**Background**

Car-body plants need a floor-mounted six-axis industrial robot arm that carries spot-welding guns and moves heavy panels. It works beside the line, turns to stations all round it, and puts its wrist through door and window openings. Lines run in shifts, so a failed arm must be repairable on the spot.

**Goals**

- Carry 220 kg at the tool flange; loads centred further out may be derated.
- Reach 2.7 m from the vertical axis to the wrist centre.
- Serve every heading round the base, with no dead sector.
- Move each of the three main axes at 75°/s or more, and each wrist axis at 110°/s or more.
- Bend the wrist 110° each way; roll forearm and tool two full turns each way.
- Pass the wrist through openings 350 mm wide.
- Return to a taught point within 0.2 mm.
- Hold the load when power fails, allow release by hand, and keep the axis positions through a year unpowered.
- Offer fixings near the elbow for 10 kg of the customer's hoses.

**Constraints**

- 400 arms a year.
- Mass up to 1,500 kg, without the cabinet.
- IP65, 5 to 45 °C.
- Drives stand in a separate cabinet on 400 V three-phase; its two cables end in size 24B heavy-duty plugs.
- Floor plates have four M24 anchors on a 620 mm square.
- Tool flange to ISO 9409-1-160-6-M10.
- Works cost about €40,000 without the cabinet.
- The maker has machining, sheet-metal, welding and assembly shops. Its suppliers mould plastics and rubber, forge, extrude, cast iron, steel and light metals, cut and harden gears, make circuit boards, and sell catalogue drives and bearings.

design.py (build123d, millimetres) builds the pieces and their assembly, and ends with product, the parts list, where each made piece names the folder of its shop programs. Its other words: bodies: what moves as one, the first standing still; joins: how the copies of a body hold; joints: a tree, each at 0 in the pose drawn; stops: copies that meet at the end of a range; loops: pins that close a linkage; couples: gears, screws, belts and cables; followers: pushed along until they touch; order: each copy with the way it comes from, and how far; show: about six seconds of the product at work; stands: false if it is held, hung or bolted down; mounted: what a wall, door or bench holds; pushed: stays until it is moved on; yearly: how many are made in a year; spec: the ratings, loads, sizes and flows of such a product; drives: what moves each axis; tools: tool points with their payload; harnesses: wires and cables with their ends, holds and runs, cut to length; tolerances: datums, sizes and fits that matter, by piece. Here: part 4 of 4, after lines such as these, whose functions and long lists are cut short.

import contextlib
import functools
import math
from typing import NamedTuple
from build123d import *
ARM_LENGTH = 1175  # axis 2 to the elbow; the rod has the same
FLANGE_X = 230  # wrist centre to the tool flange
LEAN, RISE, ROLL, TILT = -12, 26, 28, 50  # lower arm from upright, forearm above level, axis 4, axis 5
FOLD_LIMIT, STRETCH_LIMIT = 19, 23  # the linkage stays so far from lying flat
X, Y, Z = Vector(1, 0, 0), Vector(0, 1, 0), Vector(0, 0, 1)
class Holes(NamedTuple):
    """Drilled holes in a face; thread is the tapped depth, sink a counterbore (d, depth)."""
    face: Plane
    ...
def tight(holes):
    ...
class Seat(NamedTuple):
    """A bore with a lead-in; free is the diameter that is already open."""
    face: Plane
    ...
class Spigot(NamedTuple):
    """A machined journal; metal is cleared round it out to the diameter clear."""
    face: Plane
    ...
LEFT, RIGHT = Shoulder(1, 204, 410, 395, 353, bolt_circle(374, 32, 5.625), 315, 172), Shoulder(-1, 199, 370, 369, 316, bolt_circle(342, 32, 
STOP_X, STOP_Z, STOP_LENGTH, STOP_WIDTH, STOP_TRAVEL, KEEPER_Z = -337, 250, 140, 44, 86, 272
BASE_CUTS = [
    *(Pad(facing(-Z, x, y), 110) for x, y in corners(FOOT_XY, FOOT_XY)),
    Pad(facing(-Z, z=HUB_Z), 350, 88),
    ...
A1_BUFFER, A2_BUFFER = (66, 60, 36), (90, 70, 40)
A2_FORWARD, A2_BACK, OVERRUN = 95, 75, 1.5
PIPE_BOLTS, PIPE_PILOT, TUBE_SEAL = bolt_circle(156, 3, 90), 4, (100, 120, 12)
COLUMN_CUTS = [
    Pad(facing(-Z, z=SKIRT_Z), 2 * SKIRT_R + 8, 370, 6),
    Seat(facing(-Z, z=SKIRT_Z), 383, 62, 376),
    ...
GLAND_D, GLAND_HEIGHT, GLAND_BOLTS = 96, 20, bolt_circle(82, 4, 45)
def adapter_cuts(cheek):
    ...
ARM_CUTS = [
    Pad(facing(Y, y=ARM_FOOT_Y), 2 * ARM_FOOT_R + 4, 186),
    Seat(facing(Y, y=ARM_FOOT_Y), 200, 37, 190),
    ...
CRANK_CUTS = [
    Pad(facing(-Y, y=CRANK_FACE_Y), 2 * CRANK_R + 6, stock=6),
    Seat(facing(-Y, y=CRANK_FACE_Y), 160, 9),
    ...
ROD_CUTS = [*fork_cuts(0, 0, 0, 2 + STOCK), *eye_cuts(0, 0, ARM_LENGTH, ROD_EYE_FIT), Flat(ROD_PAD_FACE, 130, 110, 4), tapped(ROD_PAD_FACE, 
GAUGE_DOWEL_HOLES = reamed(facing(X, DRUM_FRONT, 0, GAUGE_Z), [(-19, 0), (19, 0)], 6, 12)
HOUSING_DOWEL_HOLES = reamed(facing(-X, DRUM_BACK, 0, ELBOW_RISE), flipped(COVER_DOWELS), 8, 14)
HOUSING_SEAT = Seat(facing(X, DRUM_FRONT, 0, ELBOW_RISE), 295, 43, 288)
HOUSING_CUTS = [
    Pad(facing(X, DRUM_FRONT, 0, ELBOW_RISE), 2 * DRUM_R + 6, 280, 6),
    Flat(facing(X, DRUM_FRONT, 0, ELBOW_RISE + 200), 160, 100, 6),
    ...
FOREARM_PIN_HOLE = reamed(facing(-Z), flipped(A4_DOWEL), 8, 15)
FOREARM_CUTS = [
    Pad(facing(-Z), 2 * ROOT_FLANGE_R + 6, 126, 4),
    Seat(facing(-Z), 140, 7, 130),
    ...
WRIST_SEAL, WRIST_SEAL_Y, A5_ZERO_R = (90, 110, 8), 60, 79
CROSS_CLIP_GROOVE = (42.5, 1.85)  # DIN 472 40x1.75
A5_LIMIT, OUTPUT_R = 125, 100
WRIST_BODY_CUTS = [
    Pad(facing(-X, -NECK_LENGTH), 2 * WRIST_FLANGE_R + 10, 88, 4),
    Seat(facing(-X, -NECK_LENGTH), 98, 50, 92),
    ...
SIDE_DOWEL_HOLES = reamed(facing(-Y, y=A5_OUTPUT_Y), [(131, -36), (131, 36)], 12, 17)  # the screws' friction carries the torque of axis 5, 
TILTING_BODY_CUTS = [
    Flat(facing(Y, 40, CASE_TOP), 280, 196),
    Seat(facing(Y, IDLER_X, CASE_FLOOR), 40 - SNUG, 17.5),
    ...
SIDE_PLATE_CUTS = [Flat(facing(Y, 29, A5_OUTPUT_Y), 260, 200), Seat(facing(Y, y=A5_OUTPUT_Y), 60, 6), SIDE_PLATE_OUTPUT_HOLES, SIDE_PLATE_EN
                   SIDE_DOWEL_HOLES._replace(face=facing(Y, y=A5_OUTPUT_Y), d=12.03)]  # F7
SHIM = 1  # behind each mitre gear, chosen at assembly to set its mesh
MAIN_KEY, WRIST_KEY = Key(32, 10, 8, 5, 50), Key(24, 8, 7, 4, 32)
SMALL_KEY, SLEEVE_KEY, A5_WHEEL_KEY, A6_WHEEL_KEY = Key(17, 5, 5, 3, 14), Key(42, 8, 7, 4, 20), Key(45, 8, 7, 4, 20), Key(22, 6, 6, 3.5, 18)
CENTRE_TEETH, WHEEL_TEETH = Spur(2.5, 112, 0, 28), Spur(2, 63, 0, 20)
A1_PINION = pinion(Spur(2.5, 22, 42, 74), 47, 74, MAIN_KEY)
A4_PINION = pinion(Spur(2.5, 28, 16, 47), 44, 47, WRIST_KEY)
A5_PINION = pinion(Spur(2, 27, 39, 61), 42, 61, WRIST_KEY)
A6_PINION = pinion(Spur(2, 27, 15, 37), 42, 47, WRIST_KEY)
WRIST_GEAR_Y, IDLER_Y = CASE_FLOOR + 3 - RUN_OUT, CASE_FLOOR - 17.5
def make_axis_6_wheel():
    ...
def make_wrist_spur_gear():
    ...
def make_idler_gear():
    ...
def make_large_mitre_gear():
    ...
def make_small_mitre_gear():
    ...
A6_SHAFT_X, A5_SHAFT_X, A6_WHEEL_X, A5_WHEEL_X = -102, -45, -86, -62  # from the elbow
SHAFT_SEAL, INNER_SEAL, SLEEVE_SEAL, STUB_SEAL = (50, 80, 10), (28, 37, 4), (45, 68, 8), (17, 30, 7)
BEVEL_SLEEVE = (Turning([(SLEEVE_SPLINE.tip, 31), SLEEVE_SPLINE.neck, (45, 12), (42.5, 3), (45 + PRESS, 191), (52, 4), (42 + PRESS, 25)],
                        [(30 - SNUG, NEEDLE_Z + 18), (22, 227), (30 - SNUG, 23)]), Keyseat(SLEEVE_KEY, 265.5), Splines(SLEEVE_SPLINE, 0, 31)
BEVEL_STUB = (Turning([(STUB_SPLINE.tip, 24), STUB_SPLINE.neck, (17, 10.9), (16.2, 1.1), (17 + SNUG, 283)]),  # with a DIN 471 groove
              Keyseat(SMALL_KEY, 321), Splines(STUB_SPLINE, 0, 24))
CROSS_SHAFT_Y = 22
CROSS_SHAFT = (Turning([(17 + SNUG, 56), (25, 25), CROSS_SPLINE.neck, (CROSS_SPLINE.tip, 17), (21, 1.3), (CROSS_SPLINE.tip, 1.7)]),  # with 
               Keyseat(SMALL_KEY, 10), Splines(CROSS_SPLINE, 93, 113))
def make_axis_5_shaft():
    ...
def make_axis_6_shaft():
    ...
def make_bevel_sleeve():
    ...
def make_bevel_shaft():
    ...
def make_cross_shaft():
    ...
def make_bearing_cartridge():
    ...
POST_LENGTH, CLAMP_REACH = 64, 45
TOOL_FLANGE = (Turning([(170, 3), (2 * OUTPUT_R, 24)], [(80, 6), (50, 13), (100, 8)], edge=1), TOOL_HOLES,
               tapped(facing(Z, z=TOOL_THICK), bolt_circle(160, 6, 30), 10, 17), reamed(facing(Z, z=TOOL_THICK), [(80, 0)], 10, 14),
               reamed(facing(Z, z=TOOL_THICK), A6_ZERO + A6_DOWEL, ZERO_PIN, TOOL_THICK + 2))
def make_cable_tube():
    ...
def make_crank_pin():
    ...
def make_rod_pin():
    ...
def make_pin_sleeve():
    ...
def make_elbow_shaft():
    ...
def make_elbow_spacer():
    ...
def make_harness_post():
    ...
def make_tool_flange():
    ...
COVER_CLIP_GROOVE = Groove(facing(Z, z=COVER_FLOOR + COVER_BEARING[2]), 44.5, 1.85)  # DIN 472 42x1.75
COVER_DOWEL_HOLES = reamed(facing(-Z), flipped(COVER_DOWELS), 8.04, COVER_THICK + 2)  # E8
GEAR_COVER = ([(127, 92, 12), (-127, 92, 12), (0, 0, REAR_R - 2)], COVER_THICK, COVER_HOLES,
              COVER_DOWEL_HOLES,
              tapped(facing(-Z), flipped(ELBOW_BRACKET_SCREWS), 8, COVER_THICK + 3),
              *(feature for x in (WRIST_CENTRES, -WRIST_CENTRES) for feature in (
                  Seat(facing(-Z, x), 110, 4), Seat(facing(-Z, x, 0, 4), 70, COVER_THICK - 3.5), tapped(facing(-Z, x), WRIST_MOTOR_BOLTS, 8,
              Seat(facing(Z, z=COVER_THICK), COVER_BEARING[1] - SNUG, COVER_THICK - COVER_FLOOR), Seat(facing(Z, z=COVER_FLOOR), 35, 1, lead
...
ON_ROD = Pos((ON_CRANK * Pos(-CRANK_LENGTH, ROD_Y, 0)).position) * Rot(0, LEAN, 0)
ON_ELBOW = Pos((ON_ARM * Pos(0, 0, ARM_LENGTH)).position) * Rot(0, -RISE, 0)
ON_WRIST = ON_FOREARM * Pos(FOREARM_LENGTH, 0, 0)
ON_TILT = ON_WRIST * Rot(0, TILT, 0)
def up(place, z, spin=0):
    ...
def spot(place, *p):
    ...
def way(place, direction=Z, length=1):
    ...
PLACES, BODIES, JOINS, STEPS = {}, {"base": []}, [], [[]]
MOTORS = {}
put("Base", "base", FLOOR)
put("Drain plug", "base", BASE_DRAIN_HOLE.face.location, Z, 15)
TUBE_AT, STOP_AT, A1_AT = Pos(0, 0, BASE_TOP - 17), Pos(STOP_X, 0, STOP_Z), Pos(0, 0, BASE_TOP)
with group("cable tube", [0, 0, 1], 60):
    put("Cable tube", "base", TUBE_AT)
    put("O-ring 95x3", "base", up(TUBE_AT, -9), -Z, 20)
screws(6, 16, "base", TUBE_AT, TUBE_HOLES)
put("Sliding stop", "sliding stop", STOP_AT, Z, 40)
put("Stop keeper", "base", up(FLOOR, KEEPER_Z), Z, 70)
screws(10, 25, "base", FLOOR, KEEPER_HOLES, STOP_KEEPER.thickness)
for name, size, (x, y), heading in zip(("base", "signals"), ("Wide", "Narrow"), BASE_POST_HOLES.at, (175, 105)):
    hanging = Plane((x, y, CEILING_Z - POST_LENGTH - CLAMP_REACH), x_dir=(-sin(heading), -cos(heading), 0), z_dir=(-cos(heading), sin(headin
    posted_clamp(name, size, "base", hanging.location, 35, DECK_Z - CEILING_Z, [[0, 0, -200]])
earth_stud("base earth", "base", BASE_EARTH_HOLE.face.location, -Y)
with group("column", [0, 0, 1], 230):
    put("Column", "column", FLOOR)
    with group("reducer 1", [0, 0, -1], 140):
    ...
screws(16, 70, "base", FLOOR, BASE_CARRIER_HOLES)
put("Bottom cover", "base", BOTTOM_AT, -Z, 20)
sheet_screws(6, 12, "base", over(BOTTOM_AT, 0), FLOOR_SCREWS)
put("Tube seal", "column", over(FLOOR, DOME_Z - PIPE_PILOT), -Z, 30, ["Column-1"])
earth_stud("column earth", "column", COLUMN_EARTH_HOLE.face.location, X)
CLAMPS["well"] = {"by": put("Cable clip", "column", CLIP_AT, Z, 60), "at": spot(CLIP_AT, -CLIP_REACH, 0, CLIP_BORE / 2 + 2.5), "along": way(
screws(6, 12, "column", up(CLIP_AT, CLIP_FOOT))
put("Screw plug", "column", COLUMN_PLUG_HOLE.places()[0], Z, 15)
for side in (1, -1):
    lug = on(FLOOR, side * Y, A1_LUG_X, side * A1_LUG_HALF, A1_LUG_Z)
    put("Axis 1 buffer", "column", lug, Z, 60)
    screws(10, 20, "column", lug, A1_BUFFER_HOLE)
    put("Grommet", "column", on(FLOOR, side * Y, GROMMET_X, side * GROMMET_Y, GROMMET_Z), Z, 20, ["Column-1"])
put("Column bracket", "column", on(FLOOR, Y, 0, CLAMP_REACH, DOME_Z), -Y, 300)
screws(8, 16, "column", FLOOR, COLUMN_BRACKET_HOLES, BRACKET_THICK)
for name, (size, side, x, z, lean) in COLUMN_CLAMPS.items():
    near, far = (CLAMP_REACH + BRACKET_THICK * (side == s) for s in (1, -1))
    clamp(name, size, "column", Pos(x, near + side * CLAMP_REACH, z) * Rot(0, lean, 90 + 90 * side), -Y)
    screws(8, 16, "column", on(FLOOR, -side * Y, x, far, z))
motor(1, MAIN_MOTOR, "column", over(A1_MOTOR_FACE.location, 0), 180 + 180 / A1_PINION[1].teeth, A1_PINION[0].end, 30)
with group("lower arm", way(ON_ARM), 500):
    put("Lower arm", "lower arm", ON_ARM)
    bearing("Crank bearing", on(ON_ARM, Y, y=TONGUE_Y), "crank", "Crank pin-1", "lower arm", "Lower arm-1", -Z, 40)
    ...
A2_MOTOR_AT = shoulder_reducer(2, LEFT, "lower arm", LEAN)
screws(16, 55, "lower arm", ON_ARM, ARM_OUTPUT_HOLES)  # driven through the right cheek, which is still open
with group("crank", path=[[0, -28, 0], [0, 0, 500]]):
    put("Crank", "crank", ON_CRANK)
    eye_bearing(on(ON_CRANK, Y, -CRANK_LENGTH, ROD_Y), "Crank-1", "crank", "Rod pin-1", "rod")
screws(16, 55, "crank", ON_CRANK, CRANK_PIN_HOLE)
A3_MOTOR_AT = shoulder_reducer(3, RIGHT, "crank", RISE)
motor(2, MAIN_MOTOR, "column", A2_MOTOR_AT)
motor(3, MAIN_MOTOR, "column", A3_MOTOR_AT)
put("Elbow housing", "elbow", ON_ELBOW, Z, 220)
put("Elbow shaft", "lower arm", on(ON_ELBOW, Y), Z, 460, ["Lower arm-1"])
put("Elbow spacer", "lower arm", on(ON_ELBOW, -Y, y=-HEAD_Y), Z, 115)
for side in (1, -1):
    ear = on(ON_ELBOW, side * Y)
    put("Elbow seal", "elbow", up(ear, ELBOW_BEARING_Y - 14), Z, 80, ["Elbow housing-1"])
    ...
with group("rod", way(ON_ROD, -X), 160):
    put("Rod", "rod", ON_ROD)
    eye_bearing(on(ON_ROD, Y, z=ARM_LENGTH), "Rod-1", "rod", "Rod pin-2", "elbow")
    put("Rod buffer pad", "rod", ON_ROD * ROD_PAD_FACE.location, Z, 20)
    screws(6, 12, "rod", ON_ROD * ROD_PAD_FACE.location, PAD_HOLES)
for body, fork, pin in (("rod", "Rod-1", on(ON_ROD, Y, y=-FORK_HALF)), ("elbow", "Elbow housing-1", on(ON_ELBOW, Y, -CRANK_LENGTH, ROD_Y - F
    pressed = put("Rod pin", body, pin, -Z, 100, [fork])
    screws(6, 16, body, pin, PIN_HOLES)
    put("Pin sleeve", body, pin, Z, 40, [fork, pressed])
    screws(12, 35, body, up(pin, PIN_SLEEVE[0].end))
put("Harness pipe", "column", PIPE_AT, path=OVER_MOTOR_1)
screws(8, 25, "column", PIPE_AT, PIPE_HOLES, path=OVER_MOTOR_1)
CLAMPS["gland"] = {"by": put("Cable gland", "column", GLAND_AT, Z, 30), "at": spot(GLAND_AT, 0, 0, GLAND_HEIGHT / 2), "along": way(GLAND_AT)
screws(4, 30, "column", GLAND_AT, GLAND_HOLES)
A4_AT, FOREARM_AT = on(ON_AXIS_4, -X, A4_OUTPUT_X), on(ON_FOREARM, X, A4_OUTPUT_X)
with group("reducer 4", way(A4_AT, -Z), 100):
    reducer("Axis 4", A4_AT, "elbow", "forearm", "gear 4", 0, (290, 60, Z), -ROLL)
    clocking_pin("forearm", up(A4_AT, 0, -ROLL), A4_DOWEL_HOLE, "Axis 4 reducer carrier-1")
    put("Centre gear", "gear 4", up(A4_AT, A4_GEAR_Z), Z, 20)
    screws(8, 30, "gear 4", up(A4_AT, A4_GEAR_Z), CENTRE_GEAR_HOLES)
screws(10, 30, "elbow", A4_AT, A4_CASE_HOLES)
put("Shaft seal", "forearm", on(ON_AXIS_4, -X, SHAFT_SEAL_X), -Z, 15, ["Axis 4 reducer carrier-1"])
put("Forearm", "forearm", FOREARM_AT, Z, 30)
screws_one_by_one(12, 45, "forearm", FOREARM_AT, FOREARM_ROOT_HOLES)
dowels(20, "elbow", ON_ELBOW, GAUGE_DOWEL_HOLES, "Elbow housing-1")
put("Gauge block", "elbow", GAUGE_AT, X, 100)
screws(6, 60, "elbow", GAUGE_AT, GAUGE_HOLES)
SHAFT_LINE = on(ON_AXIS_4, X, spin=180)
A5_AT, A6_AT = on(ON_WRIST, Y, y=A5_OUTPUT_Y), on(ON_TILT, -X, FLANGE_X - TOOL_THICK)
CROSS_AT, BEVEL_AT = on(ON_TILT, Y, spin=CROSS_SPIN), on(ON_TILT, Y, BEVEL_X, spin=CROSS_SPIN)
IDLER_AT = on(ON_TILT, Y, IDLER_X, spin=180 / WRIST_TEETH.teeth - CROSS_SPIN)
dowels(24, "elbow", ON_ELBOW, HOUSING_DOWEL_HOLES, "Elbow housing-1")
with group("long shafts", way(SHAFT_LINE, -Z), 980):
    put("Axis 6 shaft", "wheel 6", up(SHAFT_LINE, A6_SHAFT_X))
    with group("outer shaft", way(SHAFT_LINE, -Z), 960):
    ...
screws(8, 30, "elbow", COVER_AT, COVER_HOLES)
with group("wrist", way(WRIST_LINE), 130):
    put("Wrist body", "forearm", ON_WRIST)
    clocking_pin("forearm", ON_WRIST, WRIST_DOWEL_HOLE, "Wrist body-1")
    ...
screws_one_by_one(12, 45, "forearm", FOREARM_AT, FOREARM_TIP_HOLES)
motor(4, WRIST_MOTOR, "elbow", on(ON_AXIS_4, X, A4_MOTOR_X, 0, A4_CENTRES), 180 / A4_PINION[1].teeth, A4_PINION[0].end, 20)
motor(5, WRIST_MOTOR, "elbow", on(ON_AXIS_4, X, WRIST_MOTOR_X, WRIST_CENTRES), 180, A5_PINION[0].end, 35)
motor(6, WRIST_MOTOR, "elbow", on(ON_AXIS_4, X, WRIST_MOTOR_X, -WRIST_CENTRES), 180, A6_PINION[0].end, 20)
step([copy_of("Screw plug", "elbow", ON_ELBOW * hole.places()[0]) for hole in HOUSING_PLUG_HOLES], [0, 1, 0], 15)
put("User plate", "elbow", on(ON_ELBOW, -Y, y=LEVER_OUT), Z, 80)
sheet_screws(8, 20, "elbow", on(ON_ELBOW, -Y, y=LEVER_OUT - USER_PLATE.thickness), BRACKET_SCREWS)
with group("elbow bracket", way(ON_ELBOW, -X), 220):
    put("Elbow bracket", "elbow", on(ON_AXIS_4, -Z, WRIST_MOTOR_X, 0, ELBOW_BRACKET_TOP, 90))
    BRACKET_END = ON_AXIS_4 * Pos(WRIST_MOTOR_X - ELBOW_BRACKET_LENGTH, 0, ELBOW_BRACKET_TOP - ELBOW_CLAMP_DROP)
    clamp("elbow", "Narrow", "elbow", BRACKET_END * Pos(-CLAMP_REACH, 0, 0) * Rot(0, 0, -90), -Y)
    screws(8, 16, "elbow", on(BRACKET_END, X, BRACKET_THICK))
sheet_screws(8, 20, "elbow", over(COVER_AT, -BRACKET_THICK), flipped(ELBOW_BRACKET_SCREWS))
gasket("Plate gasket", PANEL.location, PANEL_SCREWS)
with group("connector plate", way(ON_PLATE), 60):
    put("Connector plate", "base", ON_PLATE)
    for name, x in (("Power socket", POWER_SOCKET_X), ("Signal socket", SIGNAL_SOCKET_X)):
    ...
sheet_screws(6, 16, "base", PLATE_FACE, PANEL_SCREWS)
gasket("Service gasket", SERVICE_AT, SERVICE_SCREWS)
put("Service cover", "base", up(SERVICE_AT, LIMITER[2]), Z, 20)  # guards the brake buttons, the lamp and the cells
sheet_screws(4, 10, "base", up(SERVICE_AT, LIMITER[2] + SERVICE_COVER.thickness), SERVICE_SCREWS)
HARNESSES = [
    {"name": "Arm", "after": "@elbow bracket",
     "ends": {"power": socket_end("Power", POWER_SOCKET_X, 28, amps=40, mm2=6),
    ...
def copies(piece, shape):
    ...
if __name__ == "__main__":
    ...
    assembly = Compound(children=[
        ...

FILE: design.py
        *copies("Axis 6 wheel", make_axis_6_wheel()),  # Axis 6 wheel
        *copies("Wrist spur gear", make_wrist_spur_gear()),  # Wrist spur gear
        *copies("Idler gear", make_idler_gear()),  # Idler gear
        *copies("Large mitre gear", make_large_mitre_gear()),  # Large mitre gear
        *copies("Small mitre gear", make_small_mitre_gear()),  # Small mitre gear
        *copies("Axis 5 shaft", make_axis_5_shaft()),  # Axis 5 shaft
        *copies("Axis 6 shaft", make_axis_6_shaft()),  # Axis 6 shaft
        *copies("Bevel sleeve", make_bevel_sleeve()),  # Bevel sleeve
        *copies("Bevel shaft", make_bevel_shaft()),  # Bevel shaft
        *copies("Cross shaft", make_cross_shaft()),  # Cross shaft

        *copies("Crank pin", make_crank_pin()),  # Crank pin
        *copies("Elbow shaft", make_elbow_shaft()),  # Elbow shaft
        *copies("Rod pin", make_rod_pin()),  # Rod pin
        *copies("Pin sleeve", make_pin_sleeve()),  # Pin sleeve
        *copies("Tool flange", make_tool_flange()),  # Tool flange
        *copies("Bearing cartridge", make_bearing_cartridge()),  # Bearing cartridge
        *copies("Cable tube", make_cable_tube()),  # Cable tube
        *copies("Elbow spacer", make_elbow_spacer()),  # Elbow spacer
        *copies("Harness post", make_harness_post()),  # Harness post
        *copies("Connector plate", make_connector_plate()),  # Connector plate
        *copies("Service cover", make_service_cover()),  # Service cover
        *copies("Bottom cover", make_bottom_cover()),  # Bottom cover
        *copies("User plate", make_user_plate()),  # User plate
        *copies("Stop keeper", make_stop_keeper()),  # Stop keeper
        *copies("Column bracket", make_column_bracket()),  # Column bracket
        *copies("Elbow bracket", make_elbow_bracket()),  # Elbow bracket
        *copies("Plate gasket", make_plate_gasket()),  # Plate gasket
        *copies("Service gasket", make_service_gasket()),  # Service gasket
        *copies("Interface board", make_interface_board()),  # Interface board
        *copies("Main motor stator", MAIN_MOTOR.stator()),  # Main motor stator
        *copies("Main motor rotor", MAIN_MOTOR.rotor()),  # Main motor rotor
        *copies("Main motor brake", MAIN_MOTOR.brake()),  # Main motor brake
        *copies("Main motor encoder", MAIN_MOTOR.encoder()),  # Main motor encoder
        *copies("Wrist motor stator", WRIST_MOTOR.stator()),  # Wrist motor stator
        *copies("Wrist motor rotor", WRIST_MOTOR.rotor()),  # Wrist motor rotor
        *copies("Wrist motor brake", WRIST_MOTOR.brake()),  # Wrist motor brake
        *copies("Wrist motor encoder", WRIST_MOTOR.encoder()),  # Wrist motor encoder
        *copies("Axis 1 reducer case", make_axis_1_reducer_case()),  # Axis 1 reducer case
        *copies("Axis 1 reducer carrier", make_axis_1_reducer_carrier()),  # Axis 1 reducer carrier
        *copies("Axis 1 reducer input", hollow_input(12, A1_GEAR_Z)),  # Axis 1 reducer input
        *copies("Axis 2 reducer case", shoulder_case(LEFT)),  # Axis 2 reducer case
        *copies("Axis 2 reducer carrier", shoulder_carrier(LEFT, 200, A2_CARRIER_HOLES)),  # Axis 2 reducer carrier
        *copies("Axis 2 reducer input", shoulder_input(LEFT)),  # Axis 2 reducer input
        *copies("Axis 3 reducer case", shoulder_case(RIGHT)),  # Axis 3 reducer case
        *copies("Axis 3 reducer carrier", shoulder_carrier(RIGHT, 160, A3_CARRIER_HOLES, FaceGroove(250))),  # Axis 3 reducer carrier
        *copies("Axis 3 reducer input", shoulder_input(RIGHT)),  # Axis 3 reducer input
        *copies("Axis 4 reducer case", make_axis_4_reducer_case()),  # Axis 4 reducer case
        *copies("Axis 4 reducer carrier", make_axis_4_reducer_carrier()),  # Axis 4 reducer carrier
        *copies("Axis 4 reducer input", hollow_input(30, A4_GEAR_Z)),  # Axis 4 reducer input
        *copies("Axis 5 reducer case", make_axis_5_reducer_case()),  # Axis 5 reducer case
        *copies("Axis 5 reducer carrier", make_axis_5_reducer_carrier()),  # Axis 5 reducer carrier
        *copies("Axis 5 reducer input", make_axis_5_reducer_input()),  # Axis 5 reducer input
        *copies("Axis 6 reducer case", make_axis_6_reducer_case()),  # Axis 6 reducer case
        *copies("Axis 6 reducer carrier", make_axis_6_reducer_carrier()),  # Axis 6 reducer carrier
        *copies("Axis 6 reducer input", make_axis_6_reducer_input()),  # Axis 6 reducer input
        *copies("Crank bearing inner ring", inner_ring(*BEARINGS["Crank bearing"][1])),  # Crank bearing inner ring
        *copies("Crank bearing outer ring", outer_ring(*BEARINGS["Crank bearing"][1])),  # Crank bearing outer ring
        *copies("Rod bearing inner ring", inner_ring(*BEARINGS["Rod bearing"][1])),  # Rod bearing inner ring
        *copies("Rod bearing outer ring", outer_ring(*BEARINGS["Rod bearing"][1])),  # Rod bearing outer ring
        *copies("Elbow bearing inner ring", inner_ring(*BEARINGS["Elbow bearing"][1])),  # Elbow bearing inner ring
        *copies("Elbow bearing outer ring", outer_ring(*BEARINGS["Elbow bearing"][1])),  # Elbow bearing outer ring
        *copies("Wrist bearing inner ring", inner_ring(*BEARINGS["Wrist bearing"][1])),  # Wrist bearing inner ring
        *copies("Wrist bearing outer ring", outer_ring(*BEARINGS["Wrist bearing"][1])),  # Wrist bearing outer ring
        *copies("Sleeve bearing inner ring", inner_ring(*BEARINGS["Sleeve bearing"][1])),  # Sleeve bearing inner ring
        *copies("Sleeve bearing outer ring", outer_ring(*BEARINGS["Sleeve bearing"][1])),  # Sleeve bearing outer ring
        *copies("Needle bearing inner ring", inner_ring(*BEARINGS["Needle bearing"][1])),  # Needle bearing inner ring
        *copies("Needle bearing outer ring", outer_ring(*BEARINGS["Needle bearing"][1])),  # Needle bearing outer ring
        *copies("Cross shaft bearing inner ring", inner_ring(*BEARINGS["Cross shaft bearing"][1])),  # Cross shaft bearing inner ring
        *copies("Cross shaft bearing outer ring", outer_ring(*BEARINGS["Cross shaft bearing"][1])),  # Cross shaft bearing outer ring
        *copies("Idler bearing inner ring", inner_ring(*BEARINGS["Idler bearing"][1])),  # Idler bearing inner ring
        *copies("Idler bearing outer ring", outer_ring(*BEARINGS["Idler bearing"][1])),  # Idler bearing outer ring
        *copies("Wheel bearing inner ring", inner_ring(*BEARINGS["Wheel bearing"][1])),  # Wheel bearing inner ring
        *copies("Wheel bearing outer ring", outer_ring(*BEARINGS["Wheel bearing"][1])),  # Wheel bearing outer ring
        *copies("Cover bearing inner ring", inner_ring(*BEARINGS["Cover bearing"][1])),  # Cover bearing inner ring
        *copies("Cover bearing outer ring", outer_ring(*BEARINGS["Cover bearing"][1])),  # Cover bearing outer ring
        *copies("O-ring 378x3", o_ring(378)),  # O-ring 378x3
        *copies("Key 10x8x50", parallel_key(MAIN_KEY)),  # Key 10x8x50
        *copies("O-ring 311x3", o_ring(311)),  # O-ring 311x3
        *copies("O-ring 348x3", o_ring(348)),  # O-ring 348x3
        *copies("O-ring 250x3", o_ring(250)),  # O-ring 250x3
        *copies("O-ring 95x3", o_ring(95)),  # O-ring 95x3
        *copies("O-ring 290x3", o_ring(290)),  # O-ring 290x3
        *copies("Key 5x5x14", parallel_key(SMALL_KEY)),  # Key 5x5x14
        *copies("Key 8x7x20", parallel_key(SLEEVE_KEY)),  # Key 8x7x20
        *copies("O-ring 155x3", o_ring(155)),  # O-ring 155x3
        *copies("O-ring 93x3", o_ring(93)),  # O-ring 93x3
        *copies("O-ring 160x2", o_ring(160, 2)),  # O-ring 160x2
        *copies("Key 6x6x18", parallel_key(A6_WHEEL_KEY)),  # Key 6x6x18
        *copies("Key 8x7x32", parallel_key(WRIST_KEY)),  # Key 8x7x32
        *copies("Tube seal", lip_seal(*TUBE_SEAL)),  # Tube seal
        *copies("Shaft seal", lip_seal(*SHAFT_SEAL)),  # Shaft seal
        *copies("Inner shaft seal", lip_seal(*INNER_SEAL)),  # Inner shaft seal
        *copies("Sleeve seal", lip_seal(*SLEEVE_SEAL)),  # Sleeve seal
        *copies("Bevel shaft seal", lip_seal(*STUB_SEAL)),  # Bevel shaft seal
        *copies("Wrist seal", lip_seal(*WRIST_SEAL)),  # Wrist seal
        *copies("Elbow seal", lip_seal(85, 100, 9)),  # Elbow seal
        *copies("Axis 5 sealing cap", sealing_cap(*A5_CAP)),  # Axis 5 sealing cap
        *copies("Axis 6 sealing cap", sealing_cap(*A6_CAP)),  # Axis 6 sealing cap
        *copies("Elbow locknut", locknut(65, 85, 12)),  # Elbow locknut
        *copies("Sleeve locknut", locknut(45, 65, 10)),  # Sleeve locknut
        *copies("Bore circlip", circlip(55, 65, 2)),  # Bore circlip
        *copies("Shaft circlip", circlip(16.2, 21.5, 1)),  # Shaft circlip
        *copies("Gear circlip", circlip(21, 28, 1.2)),  # Gear circlip
        *copies("End washer M12", washer(*END_WASHERS[12])),  # End washer M12
        *copies("End washer M8", washer(*END_WASHERS[8])),  # End washer M8
        *copies("Shim 17x24", washer(17, 24, SHIM)),  # Shim 17x24
        *copies("Shim 42x52", washer(42, 52, SHIM)),  # Shim 42x52
        *copies("Cross shaft circlip", circlip(35, CROSS_CLIP_GROOVE[0], 1.75)),  # Cross shaft circlip
        *copies("Cover circlip", circlip(37, COVER_CLIP_GROOVE.d, 1.75)),  # Cover circlip
        *copies("Gasket limiter", washer(*LIMITER)),  # Gasket limiter
        *copies("Sealing washer", washer(*SEALING_WASHER)),  # Sealing washer
        *copies("Cable clip", make_cable_clip()),  # Cable clip
        *copies("Cable gland", make_cable_gland()),  # Cable gland
        *copies("Dowel 6x20", dowel(6, 20)),  # Dowel 6x20
        *copies("Dowel 8x24", dowel(8, 24)),  # Dowel 8x24
        *copies("Dowel 12x30", dowel(12, 30)),  # Dowel 12x30
        *copies("Diamond pin", diamond_pin(*DIAMOND_PIN)),  # Diamond pin
        *copies("Screw plug", make_screw_plug()),  # Screw plug
        *copies("Drain plug", make_drain_plug()),  # Drain plug
        *copies("Buffer", make_buffer()),  # Buffer
        *copies("Axis 1 buffer", buffer_pad(*A1_BUFFER, A1_BUFFER_HOLE)),  # Axis 1 buffer
        *copies("Axis 2 buffer", buffer_pad(*A2_BUFFER, A2_BUFFER_HOLES)),  # Axis 2 buffer
        *copies("Arm buffer pad", buffer_pad(100, 30)),  # Arm buffer pad
        *copies("Rod buffer pad", buffer_pad(120, 70)),  # Rod buffer pad
        *copies("Grommet", make_grommet()),  # Grommet
        *copies("Wide cable clamp", cable_clamp(CLAMP_BORES["Wide"])),  # Wide cable clamp
        *copies("Middle cable clamp", cable_clamp(CLAMP_BORES["Middle"])),  # Middle cable clamp
        *copies("Narrow cable clamp", cable_clamp(CLAMP_BORES["Narrow"])),  # Narrow cable clamp
        *copies("Power socket", make_socket()),  # Power socket
        *copies("Signal socket", make_socket()),  # Signal socket
        *copies("Standoff", make_standoff()),  # Standoff
        *copies("Earth stud", make_earth_stud()),  # Earth stud
        *copies("Screw M4x10", cap_screw(4, 10)),  # Screw M4x10
        *copies("Screw M4x12", cap_screw(4, 12)),  # Screw M4x12
        *copies("Screw M4x30", cap_screw(4, 30)),  # Screw M4x30
        *copies("Screw M6x12", cap_screw(6, 12)),  # Screw M6x12
        *copies("Screw M6x16", cap_screw(6, 16)),  # Screw M6x16
        *copies("Screw M6x60", cap_screw(6, 60)),  # Screw M6x60
        *copies("Screw M8x16", cap_screw(8, 16)),  # Screw M8x16
        *copies("Screw M8x20", cap_screw(8, 20)),  # Screw M8x20
        *copies("Screw M8x25", cap_screw(8, 25)),  # Screw M8x25
        *copies("Screw M8x30", cap_screw(8, 30)),  # Screw M8x30
        *copies("Screw M8x35", cap_screw(8, 35)),  # Screw M8x35
        *copies("Screw M10x20", cap_screw(10, 20)),  # Screw M10x20
        *copies("Screw M10x25", cap_screw(10, 25)),  # Screw M10x25
        *copies("Screw M10x30", cap_screw(10, 30)),  # Screw M10x30
        *copies("Screw M12x30", cap_screw(12, 30)),  # Screw M12x30
        *copies("Screw M12x35", cap_screw(12, 35)),  # Screw M12x35
        *copies("Screw M12x45", cap_screw(12, 45)),  # Screw M12x45
        *copies("Screw M12x65", cap_screw(12, 65)),  # Screw M12x65
        *copies("Screw M16x55", cap_screw(16, 55)),  # Screw M16x55
        *copies("Screw M16x70", cap_screw(16, 70)),  # Screw M16x70
        *copies("Screw M16x120", cap_screw(16, 120)),  # Screw M16x120
    ])

# ---------------------------------------------------------------- product
SILVER, BLACK = "#c9cbcd paint", "#1c1c1e paint"
IRON, CAST_ALUMINIUM, ALUMINIUM, SHEET_STEEL = "ductile iron", "aluminium A356", "aluminium 6061-T6", "mild steel S235"  # the foundry ages A356 to T6
GEAR_STEEL, SHAFT_STEEL, PLAIN_STEEL = "case-hardening steel 16MnCr5", "alloy steel 42CrMo4", "steel C45"


def thread(d, pitch, start, end, male=True):
    return {"male": male, "d": d, "pitch": pitch, "from": [0, 0, start], "to": [0, 0, end]}


def taps(features):
    return [t for feature in features if isinstance(feature, Holes) for t in feature.threads()]


MADE = {
    (IRON, SILVER): ["Base", "Column", "Axis 2 adapter", "Axis 3 adapter", "Sliding stop", "Lower arm", "Crank", "Forearm", "Wrist body", "Tilting body", "Side plate"],
    (CAST_ALUMINIUM, SILVER): ["Rod", "Elbow housing"],
    (CAST_ALUMINIUM, BLACK): ["Harness pipe"],
    (ALUMINIUM, SILVER): ["Elbow cap", "Gear cover", "Wrist cover", "Gauge block"],
    (GEAR_STEEL, "steel"): ["Centre gear", "Axis 1 pinion", "Axis 4 pinion", "Axis 5 pinion", "Axis 6 pinion", "Axis 5 wheel", "Axis 6 wheel", "Wrist spur gear",
                            "Idler gear", "Large mitre gear", "Small mitre gear"],
    (SHAFT_STEEL, "steel"): ["Axis 5 shaft", "Axis 6 shaft", "Bevel sleeve", "Bevel shaft", "Cross shaft", "Crank pin", "Elbow shaft", "Rod pin", "Pin sleeve"],
    (SHAFT_STEEL, "blackened steel"): ["Tool flange"],
    (PLAIN_STEEL, "steel"): ["Bearing cartridge", "Cable tube", "Elbow spacer"],
    (PLAIN_STEEL, "zinc steel"): ["Harness post"],
    (SHEET_STEEL, "zinc steel"): ["Stop keeper"],
    (SHEET_STEEL, BLACK): ["Connector plate", "Service cover", "Bottom cover", "User plate", "Column bracket", "Elbow bracket"],
    ("foam", "black rubber"): ["Plate gasket", "Service gasket"],
    ("FR4", "green"): ["Interface board"],
}
THREADS = {"Elbow shaft": [thread(65, 2, 216, 201), thread(65, 2, -216, -201)], "Bevel sleeve": [thread(45, 1.5, 43, 55)],
           "Harness post": [thread(8, 1.25, POST_LENGTH + 13, POST_LENGTH + 3)]}
PIECES = {name: {"folder": name.lower().replace(" ", "_"), "material": material, "finish": finish, **({"threads": THREADS[name]} if name in THREADS else {})}
          for (material, finish), names in MADE.items() for name in names}


def buy(piece, name, finish="steel", material="steel", **more):
    PIECES[piece] = {"bought": name, "finish": finish, "material": material, **more}


for piece, kind, name, grams in (
        ("Main motor", MAIN_MOTOR, "AC servo motor 190 frame, 400 V, 42 N m, 3000 rpm, with 24 V brake 48 N m and multi-turn encoder", (21000, 9000, 3800, 400)),
        ("Wrist motor", WRIST_MOTOR, "AC servo motor 115 frame, 400 V, 12 N m, 3000 rpm, with 24 V brake 14 N m and multi-turn encoder", (5400, 2200, 900, 200))):
    for part, mass in zip(("stator", "rotor", "brake", "encoder"), grams):
        buy(f"{piece} {part}", name, BLACK if part in ("stator", "encoder") else "steel", grams=mass, **({"threads": kind.end_hole.threads()} if part == "rotor" else {}))
REDUCTION = {1: 35.6, 2: 203.52, 3: 154.8, 4: 34.9, 5: 41, 6: 41}
for axis, name, grams, carrier, sleeve in (
        (1, "hollow cycloidal reducer RV-320C", (33000, 41000, 6000), A1_CARRIER_HOLES, [sleeve_holes(A1_GEAR_Z)]),
        (2, "cycloidal reducer RV-700N", (28000, 71000, 3000), A2_CARRIER_HOLES, []),
        (3, "cycloidal reducer RV-450E", (24000, 40000, 2000), A3_CARRIER_HOLES, []),
        (4, "hollow cycloidal reducer RV-200C", (17000, 25000, 4000), A4_CARRIER_HOLES, [sleeve_holes(A4_GEAR_Z)]),
        (5, "cycloidal reducer RV-100N", (4800, 6500, 800), A5_CARRIER_HOLES, []),
        (6, "cycloidal reducer RV-80N", (4200, 5000, 200), A6_CARRIER_HOLES, [])):
    name = f"{name} with main bearing, ratio {REDUCTION[axis]}"
    buy(f"Axis {axis} reducer case", name, BLACK if axis == 6 else SILVER, grams=grams[0])
    buy(f"Axis {axis} reducer carrier", name, grams=grams[1], threads=carrier.threads())
    buy(f"Axis {axis} reducer input", name, grams=grams[2], threads=taps(sleeve))
for piece, (name, size) in BEARINGS.items():
    for ring in ("inner", "outer"):
        buy(f"{piece} {ring} ring", "{} {}x{}x{}".format(name, *size))
for piece in PLACES:
    kind, _, size = piece.rpartition(" ")
    if kind == "Screw" and size != "plug":
        PIECES[piece] = {"bought": f"ISO4762 {size} with thread lock", "finish": "zinc steel"}  # class 12.9, zinc flake
    elif kind == "O-ring":
        buy(piece, f"ORING {size}", "black rubber", "rubber NBR")
    elif kind == "Key":
        buy(piece, f"parallel key DIN 6885 A {size}")
    elif kind == "Dowel":
        buy(piece, f"hardened dowel pin ISO 8734 {size}")
    elif kind == "Shim":
        buy(piece, f"shim washer DIN 988 {size}x{SHIM}")
for piece, size in (("Tube seal", TUBE_SEAL), ("Shaft seal", SHAFT_SEAL), ("Inner shaft seal", INNER_SEAL), ("Sleeve seal", SLEEVE_SEAL),
                    ("Bevel shaft seal", STUB_SEAL), ("Wrist seal", WRIST_SEAL)):
    buy(piece, "radial shaft seal {}x{}x{}".format(*size), "black rubber", "rubber NBR")
buy("Elbow seal", "radial shaft seal 85x100x9", "black rubber", "rubber NBR")
for axis, size in ((5, A5_CAP), (6, A6_CAP)):
    buy(f"Axis {axis} sealing cap", "rubber-covered sealing cap {}x{}".format(*size), "black rubber", "rubber NBR")
buy("Diamond pin", "hardened diamond locating pin {}x{}".format(*DIAMOND_PIN))
buy("Elbow locknut", "locknut KM13 M65x2, thread lock", threads=[thread(65, 2, 0, 12, False)])
buy("Sleeve locknut", "locknut KM9 M45x1.5, thread lock", threads=[thread(45, 1.5, 0, 10, False)])
buy("Bore circlip", "circlip DIN 472 62x2", material="spring steel", flexible=True)
buy("Shaft circlip", "circlip DIN 471 17x1", material="spring steel", flexible=True)
buy("Gear circlip", "circlip DIN 471 22x1.2", material="spring steel", flexible=True)
buy("End washer M12", "hardened washer DIN 6340 13x35x5")
buy("End washer M8", "washer 8.4x32x3")
buy("Cross shaft circlip", "circlip DIN 472 40x1.75", material="spring steel", flexible=True)
buy("Cover circlip", "circlip DIN 472 42x1.75", material="spring steel", flexible=True)
buy("Gasket limiter", "washer ISO 8738 8x15x2", "zinc steel")
buy("Sealing washer", "rubber-bonded sealing washer M4 {}x{}x{}".format(*SEALING_WASHER), "zinc steel")
buy("Cable clip", f"rubber-lined P-clip DIN 3016 {CLIP_BORE}x15", "zinc steel", grams=12)
buy("Cable gland", f"split multi-cable entry {GLAND_D}x{GLAND_HEIGHT} with strain relief, IP66", "black plastic", "PA6", grams=140)
buy("Screw plug", "sealing screw plug M12", "zinc steel", threads=[thread(12, 1.75, 0, -10)])
buy("Drain plug", "sealing screw plug M22x1.5", "zinc steel", threads=[thread(22, 1.5, 0, -12)])
buy("Buffer", "polyurethane buffer 90 Shore A 45x22 with stud M8", "black rubber", "rubber", grams=70, threads=[thread(8, 1.25, 0, -12)])
for axis, size, grams in ((1, A1_BUFFER, 320), (2, A2_BUFFER, 540)):
    buy(f"Axis {axis} buffer", "polyurethane stop buffer 90 Shore A on steel plate {}x{}x{}".format(*size), "light grey rubber", "rubber", grams=grams)
buy("Arm buffer pad", "rubber-metal buffer rail 100x30x16", "black rubber", "rubber NR", grams=140)
buy("Rod buffer pad", "polyurethane buffer rail 90 Shore A on steel plate 120x70x16", "black rubber", "rubber", grams=380)
buy("Grommet", "rubber grommet 44x31", "black rubber", "rubber EPDM")
for size, bore in CLAMP_BORES.items():
    buy(f"{size} cable clamp", f"rubber-lined cable clamp {bore} with boss M8", "zinc steel", grams=3 * bore, threads=CLAMP_HOLE.threads())
buy("Power socket", "heavy-duty bulkhead socket size 24B, 28 poles, 690 V 40 A", "grey paint", "aluminium", grams=380)
buy("Signal socket", "heavy-duty bulkhead socket size 24B, 28 poles, 250 V 10 A, coded", "grey paint", "aluminium", grams=340)
buy("Standoff", f"hexagon spacer M4x{STANDOFF}", "brass", "brass", threads=[thread(4, 0.7, 0, STANDOFF, False)])
buy("Earth stud", "earth stud M6 with nuts and toothed lock washer", "brass", "brass", threads=[thread(6, 1, 0, -6)])


def hinge(name, base, moves, place, direction=Z, span=None, **more):
    return {"name": name, "type": "hinge", "on": base, "moves": moves, "at": spot(place), "axis": way(place, direction), **({"range": span} if span else {}), **more}


def robot_axis(number, *words):
    """A driven axis; its range is given with the other five held as drawn."""
    return hinge(f"axis {number}", *words, after={f"axis {other}": 0 for other in MOTORS if other != number})


def splined(hub, shaft, place, teeth):
    """A sliding spline that hands a drive on across an axis, so that the motor behind it turns with that axis too."""
    return {"between": [hub, shaft], "at": spot(place, teeth.spline.teeth / 2, 0, (teeth.start + teeth.end) / 2), "axis": way(place)}


def couple(follows, drive, ratio, *between, **more):
    return {"follows": follows, "drive": drive, "ratio": ratio, "between": between, **more}


def geared(axis, follows, drive, output="carrier", sign=1):
    return couple(follows, drive, sign * REDUCTION[axis], f"Axis {axis} reducer input-1", f"Axis {axis} reducer {output}-1", unit=True)


def fits(*features, pins=(), position=0.04, datum=None):
    """Drawing limits for the seats and spigots that have a lead-in, and for the places of pin holes; the datum is a bore and the face that it stands in."""
    seats = [{"at": spot(f.face.location, 0, 0, -2), "d": f.d, "size": "H7" if isinstance(f, Seat) else "h7"} for f in features if isinstance(f, (Seat, Spigot)) and f.lead]
    limits = {"features": seats + [{"at": spot(place), "d": f.d, "position": position} for f in pins for place in f.places(-2)]}
    if datum:
        place = datum.places()[0] if isinstance(datum, Holes) else datum.face.location
        limits["datums"] = [spot(place, 0, datum.d / 2 + 2, 0), spot(place, 0, datum.d / 2, -3)]
    return limits


TOLERANCES = {"Base": fits(*BASE_CUTS), "Column": fits(*COLUMN_CUTS), "Axis 2 adapter": fits(*adapter_cuts(LEFT)), "Axis 3 adapter": fits(*adapter_cuts(RIGHT)),
              "Lower arm": fits(*ARM_CUTS), "Crank": fits(*CRANK_CUTS), "Rod": fits(*ROD_CUTS),
              "Elbow housing": fits(*HOUSING_CUTS, pins=[tight(GAUGE_DOWEL_HOLES), tight(HOUSING_DOWEL_HOLES)], position=0.07, datum=HOUSING_SEAT),
              "Gear cover": fits(*GEAR_COVER, pins=[COVER_DOWEL_HOLES]), "Gauge block": fits(pins=[GAUGE_PIN_HOLES], position=0.03),
              "Forearm": fits(*FOREARM_CUTS, pins=[FOREARM_PIN_HOLE], position=0.08), "Wrist body": fits(*WRIST_BODY_CUTS), "Tool flange": fits(pins=TOOL_FLANGE[-2:]),
              "Tilting body": fits(*TILTING_BODY_CUTS, pins=[tight(SIDE_DOWEL_HOLES)], datum=tight(SIDE_DOWEL_HOLES)),
              "Side plate": fits(*SIDE_PLATE_CUTS, pins=SIDE_PLATE_CUTS[-1:], datum=SIDE_PLATE_CUTS[-1])}
OPENING = 90 + RISE + LEAN  # between the lower arm and the crank
FIRST_STAGE = {1: CENTRE_TEETH.teeth / A1_PINION[1].teeth, 2: 1, 3: 1, 4: CENTRE_TEETH.teeth / A4_PINION[1].teeth,
               5: WHEEL_TEETH.teeth / A5_PINION[1].teeth, 6: WHEEL_TEETH.teeth / A6_PINION[1].teeth}

product = {
    "name": "Six-axis industrial robot arm, 220 kg, 2.7 m",
    "yearly": 400,
    "pieces": PIECES,
    "bodies": BODIES,
    "joins": JOINS,  # pressed seals and grommets are drawn at their nominal size
    "joints": [
        robot_axis(1, "base", "column", up(A1_AT, 50), Z, [-180, 180]),
        robot_axis(2, "column", "lower arm", SHOULDER, Y, [-A2_BACK - LEAN, A2_FORWARD - LEAN]),
        # the range is that against the lower arm; leaning back, RISE_LIMIT ends it sooner and keeps the crank off the column
        robot_axis(3, "lower arm", "elbow", ON_ELBOW, Y, [OPENING - 180 + STRETCH_LIMIT, OPENING - FOLD_LIMIT]),
        robot_axis(4, "elbow", "forearm", FOREARM_AT),  # axes 4 and 6 have no stop; the controller ends them at 2700 degrees each way
        robot_axis(5, "forearm", "tilting body", ON_WRIST, Y, [-A5_LIMIT - TILT, A5_LIMIT - TILT]),
        robot_axis(6, "tilting body", "flange", A6_AT, -Z),
        hinge("crank", "column", "crank", SHOULDER, Y),
        hinge("rod", "crank", "rod", ON_ROD, Y),
        {**hinge("sliding stop", "base", "sliding stop", up(STOP_AT, 10), Y, [-STOP_TRAVEL, STOP_TRAVEL]), "type": "slide"},
        hinge("gear 1", "column", "gear 1", up(A1_AT, 60)),
        hinge("gear 4", "elbow", "gear 4", up(A4_AT, 60), -Z),
        hinge("wheel 5", "elbow", "wheel 5", up(SHAFT_LINE, A5_WHEEL_X + 10)),
        hinge("wheel 6", "elbow", "wheel 6", up(SHAFT_LINE, A6_SHAFT_X + 6)),
        hinge("sun gear", "tilting body", "sun gear", up(CROSS_AT, WRIST_GEAR_Y + 20)),
        hinge("shaft 5", "forearm", "shaft 5", CARTRIDGE_AT),
        hinge("input 5", "forearm", "input 5", up(A5_AT, 40)),
        hinge("shaft 6", "forearm", "shaft 6", CARTRIDGE_AT),
        hinge("cross shaft", "forearm", "cross shaft", up(CROSS_AT, 60)),
        hinge("idler", "tilting body", "idler", up(IDLER_AT, 100)),
        hinge("bevel shaft", "tilting body", "bevel shaft", up(BEVEL_AT, 60)),
        hinge("input 6", "tilting body", "input 6", up(A6_AT, 25), -Z),
        *(hinge(f"rotor {axis}", "column" if axis < 4 else "elbow", f"rotor {axis}", place) for axis, (_, place, _, _) in MOTORS.items()),
    ],

    "loops": [{"between": ["rod", "elbow"], "at": spot(ON_ROD, 0, 0, ARM_LENGTH), "axis": [0, 1, 0]},
              splined("sun gear", "cross shaft", up(CROSS_AT, CROSS_SHAFT_Y), CROSS_SHAFT[2]),
              splined("wheel 6", "shaft 6", STUB_AT, BEVEL_STUB[2]), splined("wheel 5", "shaft 5", SLEEVE_AT, BEVEL_SLEEVE[2])],
    "stops": [{"joint": "sliding stop", "at": side * STOP_TRAVEL, "between": ["Sliding stop-1", "Base-1"]} for side in (1, -1)],
    "followers": [{"joint": "sliding stop", "between": ["Sliding stop-1", "Axis 1 buffer-1", "Axis 1 buffer-2"], "pushed": True}],
    "couples": [
        geared(1, "gear 1", "axis 1", sign=-1),
        couple("rotor 1", "gear 1", FIRST_STAGE[1], "Axis 1 pinion-1", "Centre gear-1"),
        geared(2, "rotor 2", "axis 2", sign=-1),
        geared(3, "rotor 3", "crank"),
        geared(4, "gear 4", "axis 4"),
        couple("rotor 4", "gear 4", -FIRST_STAGE[4], "Axis 4 pinion-1", "Centre gear-2"),
        geared(5, "input 5", "axis 5"),
        couple("shaft 5", "input 5", -1, "Large mitre gear-1", "Large mitre gear-2"),
        couple("rotor 5", "wheel 5", -FIRST_STAGE[5], "Axis 5 pinion-1", "Axis 5 wheel-1"),
        geared(6, "input 6", "axis 6"),
        couple("bevel shaft", "input 6", -1, "Small mitre gear-3", "Small mitre gear-4"),
        couple("idler", "bevel shaft", -1, "Idler gear-1", "Wrist spur gear-2"),
        couple("sun gear", "idler", -1, "Wrist spur gear-1", "Idler gear-1"),
        couple("shaft 6", "cross shaft", 1, "Small mitre gear-2", "Small mitre gear-1"),
        couple("rotor 6", "wheel 6", -FIRST_STAGE[6], "Axis 6 pinion-1", "Axis 6 wheel-1"),
    ],
    # rated: the lesser of the reducer's rating and the motor's stall torque through the gearing at 83%; peak: what the reducer and the shafts may take
    # motor 3 works on the crank against the column, so drive 2 holds the shoulder's moment less the elbow's, 6470 N m at most
    # motor 6 turns with axis 4 as well as with axis 5
    "drives": [{"joint": f"axis {axis}", "by": MOTORS[axis][2:], "rated": rated, "peak": peak, "speed": speed, "brake": True, **more} for axis, rated, peak, speed, more in (
        (1, 3136, 7840, 100, {}), (2, 7000, 17500, 88, {}), (3, 4410, 11025, 110, {"with": "axis 2"}),
        (4, 1320, 3300, 130, {}), (5, 950, 2500, 130, {"with": "axis 4"}), (6, 690, 1380, 195, {"with": "axis 5"}))],
    "tools": [{"on": "Tool flange-1", "at": spot(ON_TILT, FLANGE_X, 0, 0), "payload_kg": 220}],
    "harnesses": HARNESSES,
    "tolerances": TOLERANCES,
    "order": STEPS[0],  # filling the gear rooms with oil and zeroing the axes come last
    "show": [{"move": {f"axis {axis}": angle for axis, angle in enumerate(angles, 1)}, "seconds": seconds} for angles, seconds in (
        ((-80, 52, 4, -ROLL, 10, 0), 1.5), ((-80, 20, 20, -ROLL, 26, 45), 0.9), ((105, 40, -30, 62, -20, 90), 2.4), ((0, 0, 0, 0, 0, 0), 1.6))],
    "stands": False,
    "mounted": ["Base-1"],
    # motor flanges, caps, the harness pipe, the gear rooms' covers and the bottom cover are bedded in liquid sealant, which isn't drawn
    "spec": {"grams": 1220000, "volts": 400, "ip": 65, "mates": [["Tool flange-1", "PCD 160"]]},
}
